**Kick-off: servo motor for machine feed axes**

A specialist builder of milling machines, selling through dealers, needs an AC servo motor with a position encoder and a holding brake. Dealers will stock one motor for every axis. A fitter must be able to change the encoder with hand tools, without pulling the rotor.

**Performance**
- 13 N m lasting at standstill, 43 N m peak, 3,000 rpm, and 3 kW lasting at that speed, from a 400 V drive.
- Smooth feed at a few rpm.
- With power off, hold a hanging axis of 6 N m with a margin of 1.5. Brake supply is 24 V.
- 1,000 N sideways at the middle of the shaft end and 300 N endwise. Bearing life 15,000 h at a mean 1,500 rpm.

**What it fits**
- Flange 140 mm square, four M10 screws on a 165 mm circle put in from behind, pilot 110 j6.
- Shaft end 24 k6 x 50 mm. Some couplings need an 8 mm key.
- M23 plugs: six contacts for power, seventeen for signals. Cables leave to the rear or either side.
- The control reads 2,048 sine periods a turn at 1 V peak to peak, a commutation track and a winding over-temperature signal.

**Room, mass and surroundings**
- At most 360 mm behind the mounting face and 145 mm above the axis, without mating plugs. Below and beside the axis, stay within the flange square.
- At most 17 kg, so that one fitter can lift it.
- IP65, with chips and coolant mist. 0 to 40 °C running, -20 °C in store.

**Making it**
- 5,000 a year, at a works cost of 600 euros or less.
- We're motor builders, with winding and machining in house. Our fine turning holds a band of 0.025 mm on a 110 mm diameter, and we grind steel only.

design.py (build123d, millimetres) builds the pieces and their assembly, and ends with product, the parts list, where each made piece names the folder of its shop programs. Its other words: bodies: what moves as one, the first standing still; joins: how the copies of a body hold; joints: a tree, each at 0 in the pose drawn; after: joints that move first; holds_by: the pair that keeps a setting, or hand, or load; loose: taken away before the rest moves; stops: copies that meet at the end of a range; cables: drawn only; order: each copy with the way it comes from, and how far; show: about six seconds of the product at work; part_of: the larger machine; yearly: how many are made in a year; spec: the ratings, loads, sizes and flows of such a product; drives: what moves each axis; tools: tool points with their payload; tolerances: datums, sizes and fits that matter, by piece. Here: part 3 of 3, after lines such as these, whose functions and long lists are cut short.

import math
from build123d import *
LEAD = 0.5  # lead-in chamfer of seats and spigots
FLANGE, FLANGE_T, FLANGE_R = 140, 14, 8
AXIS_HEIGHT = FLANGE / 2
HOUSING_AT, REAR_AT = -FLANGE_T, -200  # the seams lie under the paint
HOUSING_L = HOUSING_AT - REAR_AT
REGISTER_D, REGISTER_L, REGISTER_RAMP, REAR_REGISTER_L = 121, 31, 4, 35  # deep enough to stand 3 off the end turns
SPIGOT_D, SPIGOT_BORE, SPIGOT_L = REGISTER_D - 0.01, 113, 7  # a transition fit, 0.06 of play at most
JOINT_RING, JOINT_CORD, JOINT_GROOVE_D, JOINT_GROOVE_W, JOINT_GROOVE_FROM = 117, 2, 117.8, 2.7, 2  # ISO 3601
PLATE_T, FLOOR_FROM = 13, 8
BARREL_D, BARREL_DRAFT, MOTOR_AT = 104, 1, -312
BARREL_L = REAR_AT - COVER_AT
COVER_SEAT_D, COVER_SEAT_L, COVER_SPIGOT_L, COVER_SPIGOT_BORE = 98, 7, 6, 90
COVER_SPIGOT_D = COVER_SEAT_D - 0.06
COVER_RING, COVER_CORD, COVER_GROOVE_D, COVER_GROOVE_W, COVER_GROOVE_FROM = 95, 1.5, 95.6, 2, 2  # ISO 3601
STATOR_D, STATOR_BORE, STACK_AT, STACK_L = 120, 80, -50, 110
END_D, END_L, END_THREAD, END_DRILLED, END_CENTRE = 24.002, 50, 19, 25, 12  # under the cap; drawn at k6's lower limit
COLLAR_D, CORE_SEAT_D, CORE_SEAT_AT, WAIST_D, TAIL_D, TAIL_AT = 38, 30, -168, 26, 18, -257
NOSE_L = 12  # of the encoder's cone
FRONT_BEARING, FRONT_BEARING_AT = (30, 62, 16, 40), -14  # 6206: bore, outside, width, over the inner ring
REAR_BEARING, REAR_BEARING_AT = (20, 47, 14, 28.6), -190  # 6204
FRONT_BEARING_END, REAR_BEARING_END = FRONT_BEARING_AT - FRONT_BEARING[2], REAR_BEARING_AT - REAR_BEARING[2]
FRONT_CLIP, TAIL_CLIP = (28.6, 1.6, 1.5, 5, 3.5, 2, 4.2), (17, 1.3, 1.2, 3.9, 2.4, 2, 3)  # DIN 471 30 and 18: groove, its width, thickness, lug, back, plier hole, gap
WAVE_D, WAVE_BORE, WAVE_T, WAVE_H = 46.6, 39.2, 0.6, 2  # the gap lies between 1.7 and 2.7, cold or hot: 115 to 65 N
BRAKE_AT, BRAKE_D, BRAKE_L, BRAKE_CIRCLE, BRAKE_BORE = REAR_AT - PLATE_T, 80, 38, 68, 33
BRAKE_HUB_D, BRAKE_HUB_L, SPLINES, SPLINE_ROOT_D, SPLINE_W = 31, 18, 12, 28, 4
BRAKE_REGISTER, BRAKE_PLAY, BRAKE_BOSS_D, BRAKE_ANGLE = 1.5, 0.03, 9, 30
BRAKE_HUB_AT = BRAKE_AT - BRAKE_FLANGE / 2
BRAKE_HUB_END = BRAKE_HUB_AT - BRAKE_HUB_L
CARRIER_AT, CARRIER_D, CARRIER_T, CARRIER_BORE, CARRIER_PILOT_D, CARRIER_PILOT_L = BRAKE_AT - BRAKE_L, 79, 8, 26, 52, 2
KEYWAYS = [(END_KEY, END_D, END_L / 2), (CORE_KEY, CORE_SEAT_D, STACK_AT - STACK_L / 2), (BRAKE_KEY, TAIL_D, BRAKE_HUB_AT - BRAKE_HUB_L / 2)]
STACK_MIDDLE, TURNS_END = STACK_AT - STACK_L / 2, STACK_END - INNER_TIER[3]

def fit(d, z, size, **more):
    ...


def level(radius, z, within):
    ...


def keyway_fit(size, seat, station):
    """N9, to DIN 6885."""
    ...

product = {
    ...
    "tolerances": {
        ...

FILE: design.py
        "Housing": {"general": "ISO 2768-mK", "datums": [[FLANGE / 2 - 1, 0, 0], [REGISTER_D / 2, 0, -REGISTER_L / 2]], "features": [
            fit(REGISTER_D, -REGISTER_L / 2, "H7"), fit(STATOR_D, STACK_MIDDLE - HOUSING_AT, "H7", position=0.04), fit(REGISTER_D, 4 - HOUSING_L, "H7", position=0.04),
            level(FLANGE / 2 - 3, -HOUSING_L, 0.05)]},
        "Rear shield": {"general": "ISO 2768-mK", "datums": [[FLANGE / 2 - 3, 0, 0], [SPIGOT_D / 2, 0, 1]], "features": [
            fit(SPIGOT_D, 1, "js6"), fit(JOINT_GROOVE_D, JOINT_GROOVE_FROM + 1, "h9"), fit(REAR_BEARING[1], 3, "H7", position=0.03, ra=0.8),
            fit(BRAKE_D + 2 * BRAKE_PLAY, -PLATE_T - LEAD, "JS8", position=0.06), fit(COVER_SEAT_D, COVER_SEAT_L / 2 - BARREL_L, "H8", ra=1.6),
            level(WAVE_D / 2 - 2, REAR_BEARING_END - WAVE_H - REAR_AT, 0.05), level(BRAKE_D / 2 - 3, -PLATE_T, 0.05)]},
        "Encoder cover": {"general": "ISO 2768-mK", "datums": [[0, BARREL_D / 2 - 1, 0], [COVER_SPIGOT_D / 2, 0, 1]], "features": [
            fit(COVER_SPIGOT_D, 1, "js8"), fit(COVER_GROOVE_D, COVER_GROOVE_FROM + 1, "h9", ra=1.6)]},
        "Encoder carrier": {"general": "ISO 2768-mK", "datums": [[CARRIER_PILOT_D / 2 + 2, 0, 0], [CARRIER_PILOT_D / 2 - BRAKE_PLAY, 0, 1]], "features": [
            fit(CARRIER_PILOT_D - 2 * BRAKE_PLAY, 1, "js8"), level(CARRIER_D / 2 - 2, -CARRIER_T, 0.03)]},
        "Shaft": {"general": "ISO 2768-mK", "datums": [[COLLAR_D / 2 - 2, 0, FRONT_BEARING_END], [FRONT_BEARING[0] / 2, 0, FRONT_BEARING_AT - 8]], "features": [
            fit(END_D, END_L / 2, [0, 0.013], position=0.02, ra=0.8), fit(FRONT_BEARING[0], FRONT_BEARING_AT - 8, [0, 0.011], ra=0.4),  # the end is k6, +0.002 to +0.015 on 24; the bearing seats are k5, opened from +0.002 down to 0
            fit(REAR_BEARING[0], REAR_BEARING_AT - 8, [0, 0.011], position=0.02, ra=0.4), fit(CORE_SEAT_D, STACK_MIDDLE, "h6", position=0.02),
            fit(TAIL_D, BRAKE_HUB_AT - BRAKE_HUB_L / 2, "h6", position=0.02), *(keyway_fit(*keyway) for keyway in KEYWAYS),
            fit(0, TAIL_AT + NOSE_L / 2, [-0.008, 0.008], position=0.02, ra=0.8),  # the taper, ground to a plug gauge, which seats within 0.08
            fit(FRONT_CLIP[0], FRONT_BEARING_AT + FRONT_CLIP[1] / 2, "h12"), fit(TAIL_CLIP[0], BRAKE_HUB_END - TAIL_CLIP[1] / 2, "h11"),  # DIN 471
            level(WAIST_D / 2 - 1.5, REAR_BEARING_AT, 0.08), level(TAIL_D / 2 - 2, TAIL_AT, 0.08)]},
    },
    "spec": {
        "grams": 14700,
        "volts": 400, "watts": 3000, "ip": 65, "rpm": 3000,
        "mates": [["Front shield-1", "PCD 165"]],
        "loads": [{"joint": "shaft", "newton_metres": 43}, {"on": "Shaft-1", "newtons": 1000, "way": [0, 0, -1], "at": [END_L / 2, 0, AXIS_HEIGHT]}],
    },
}
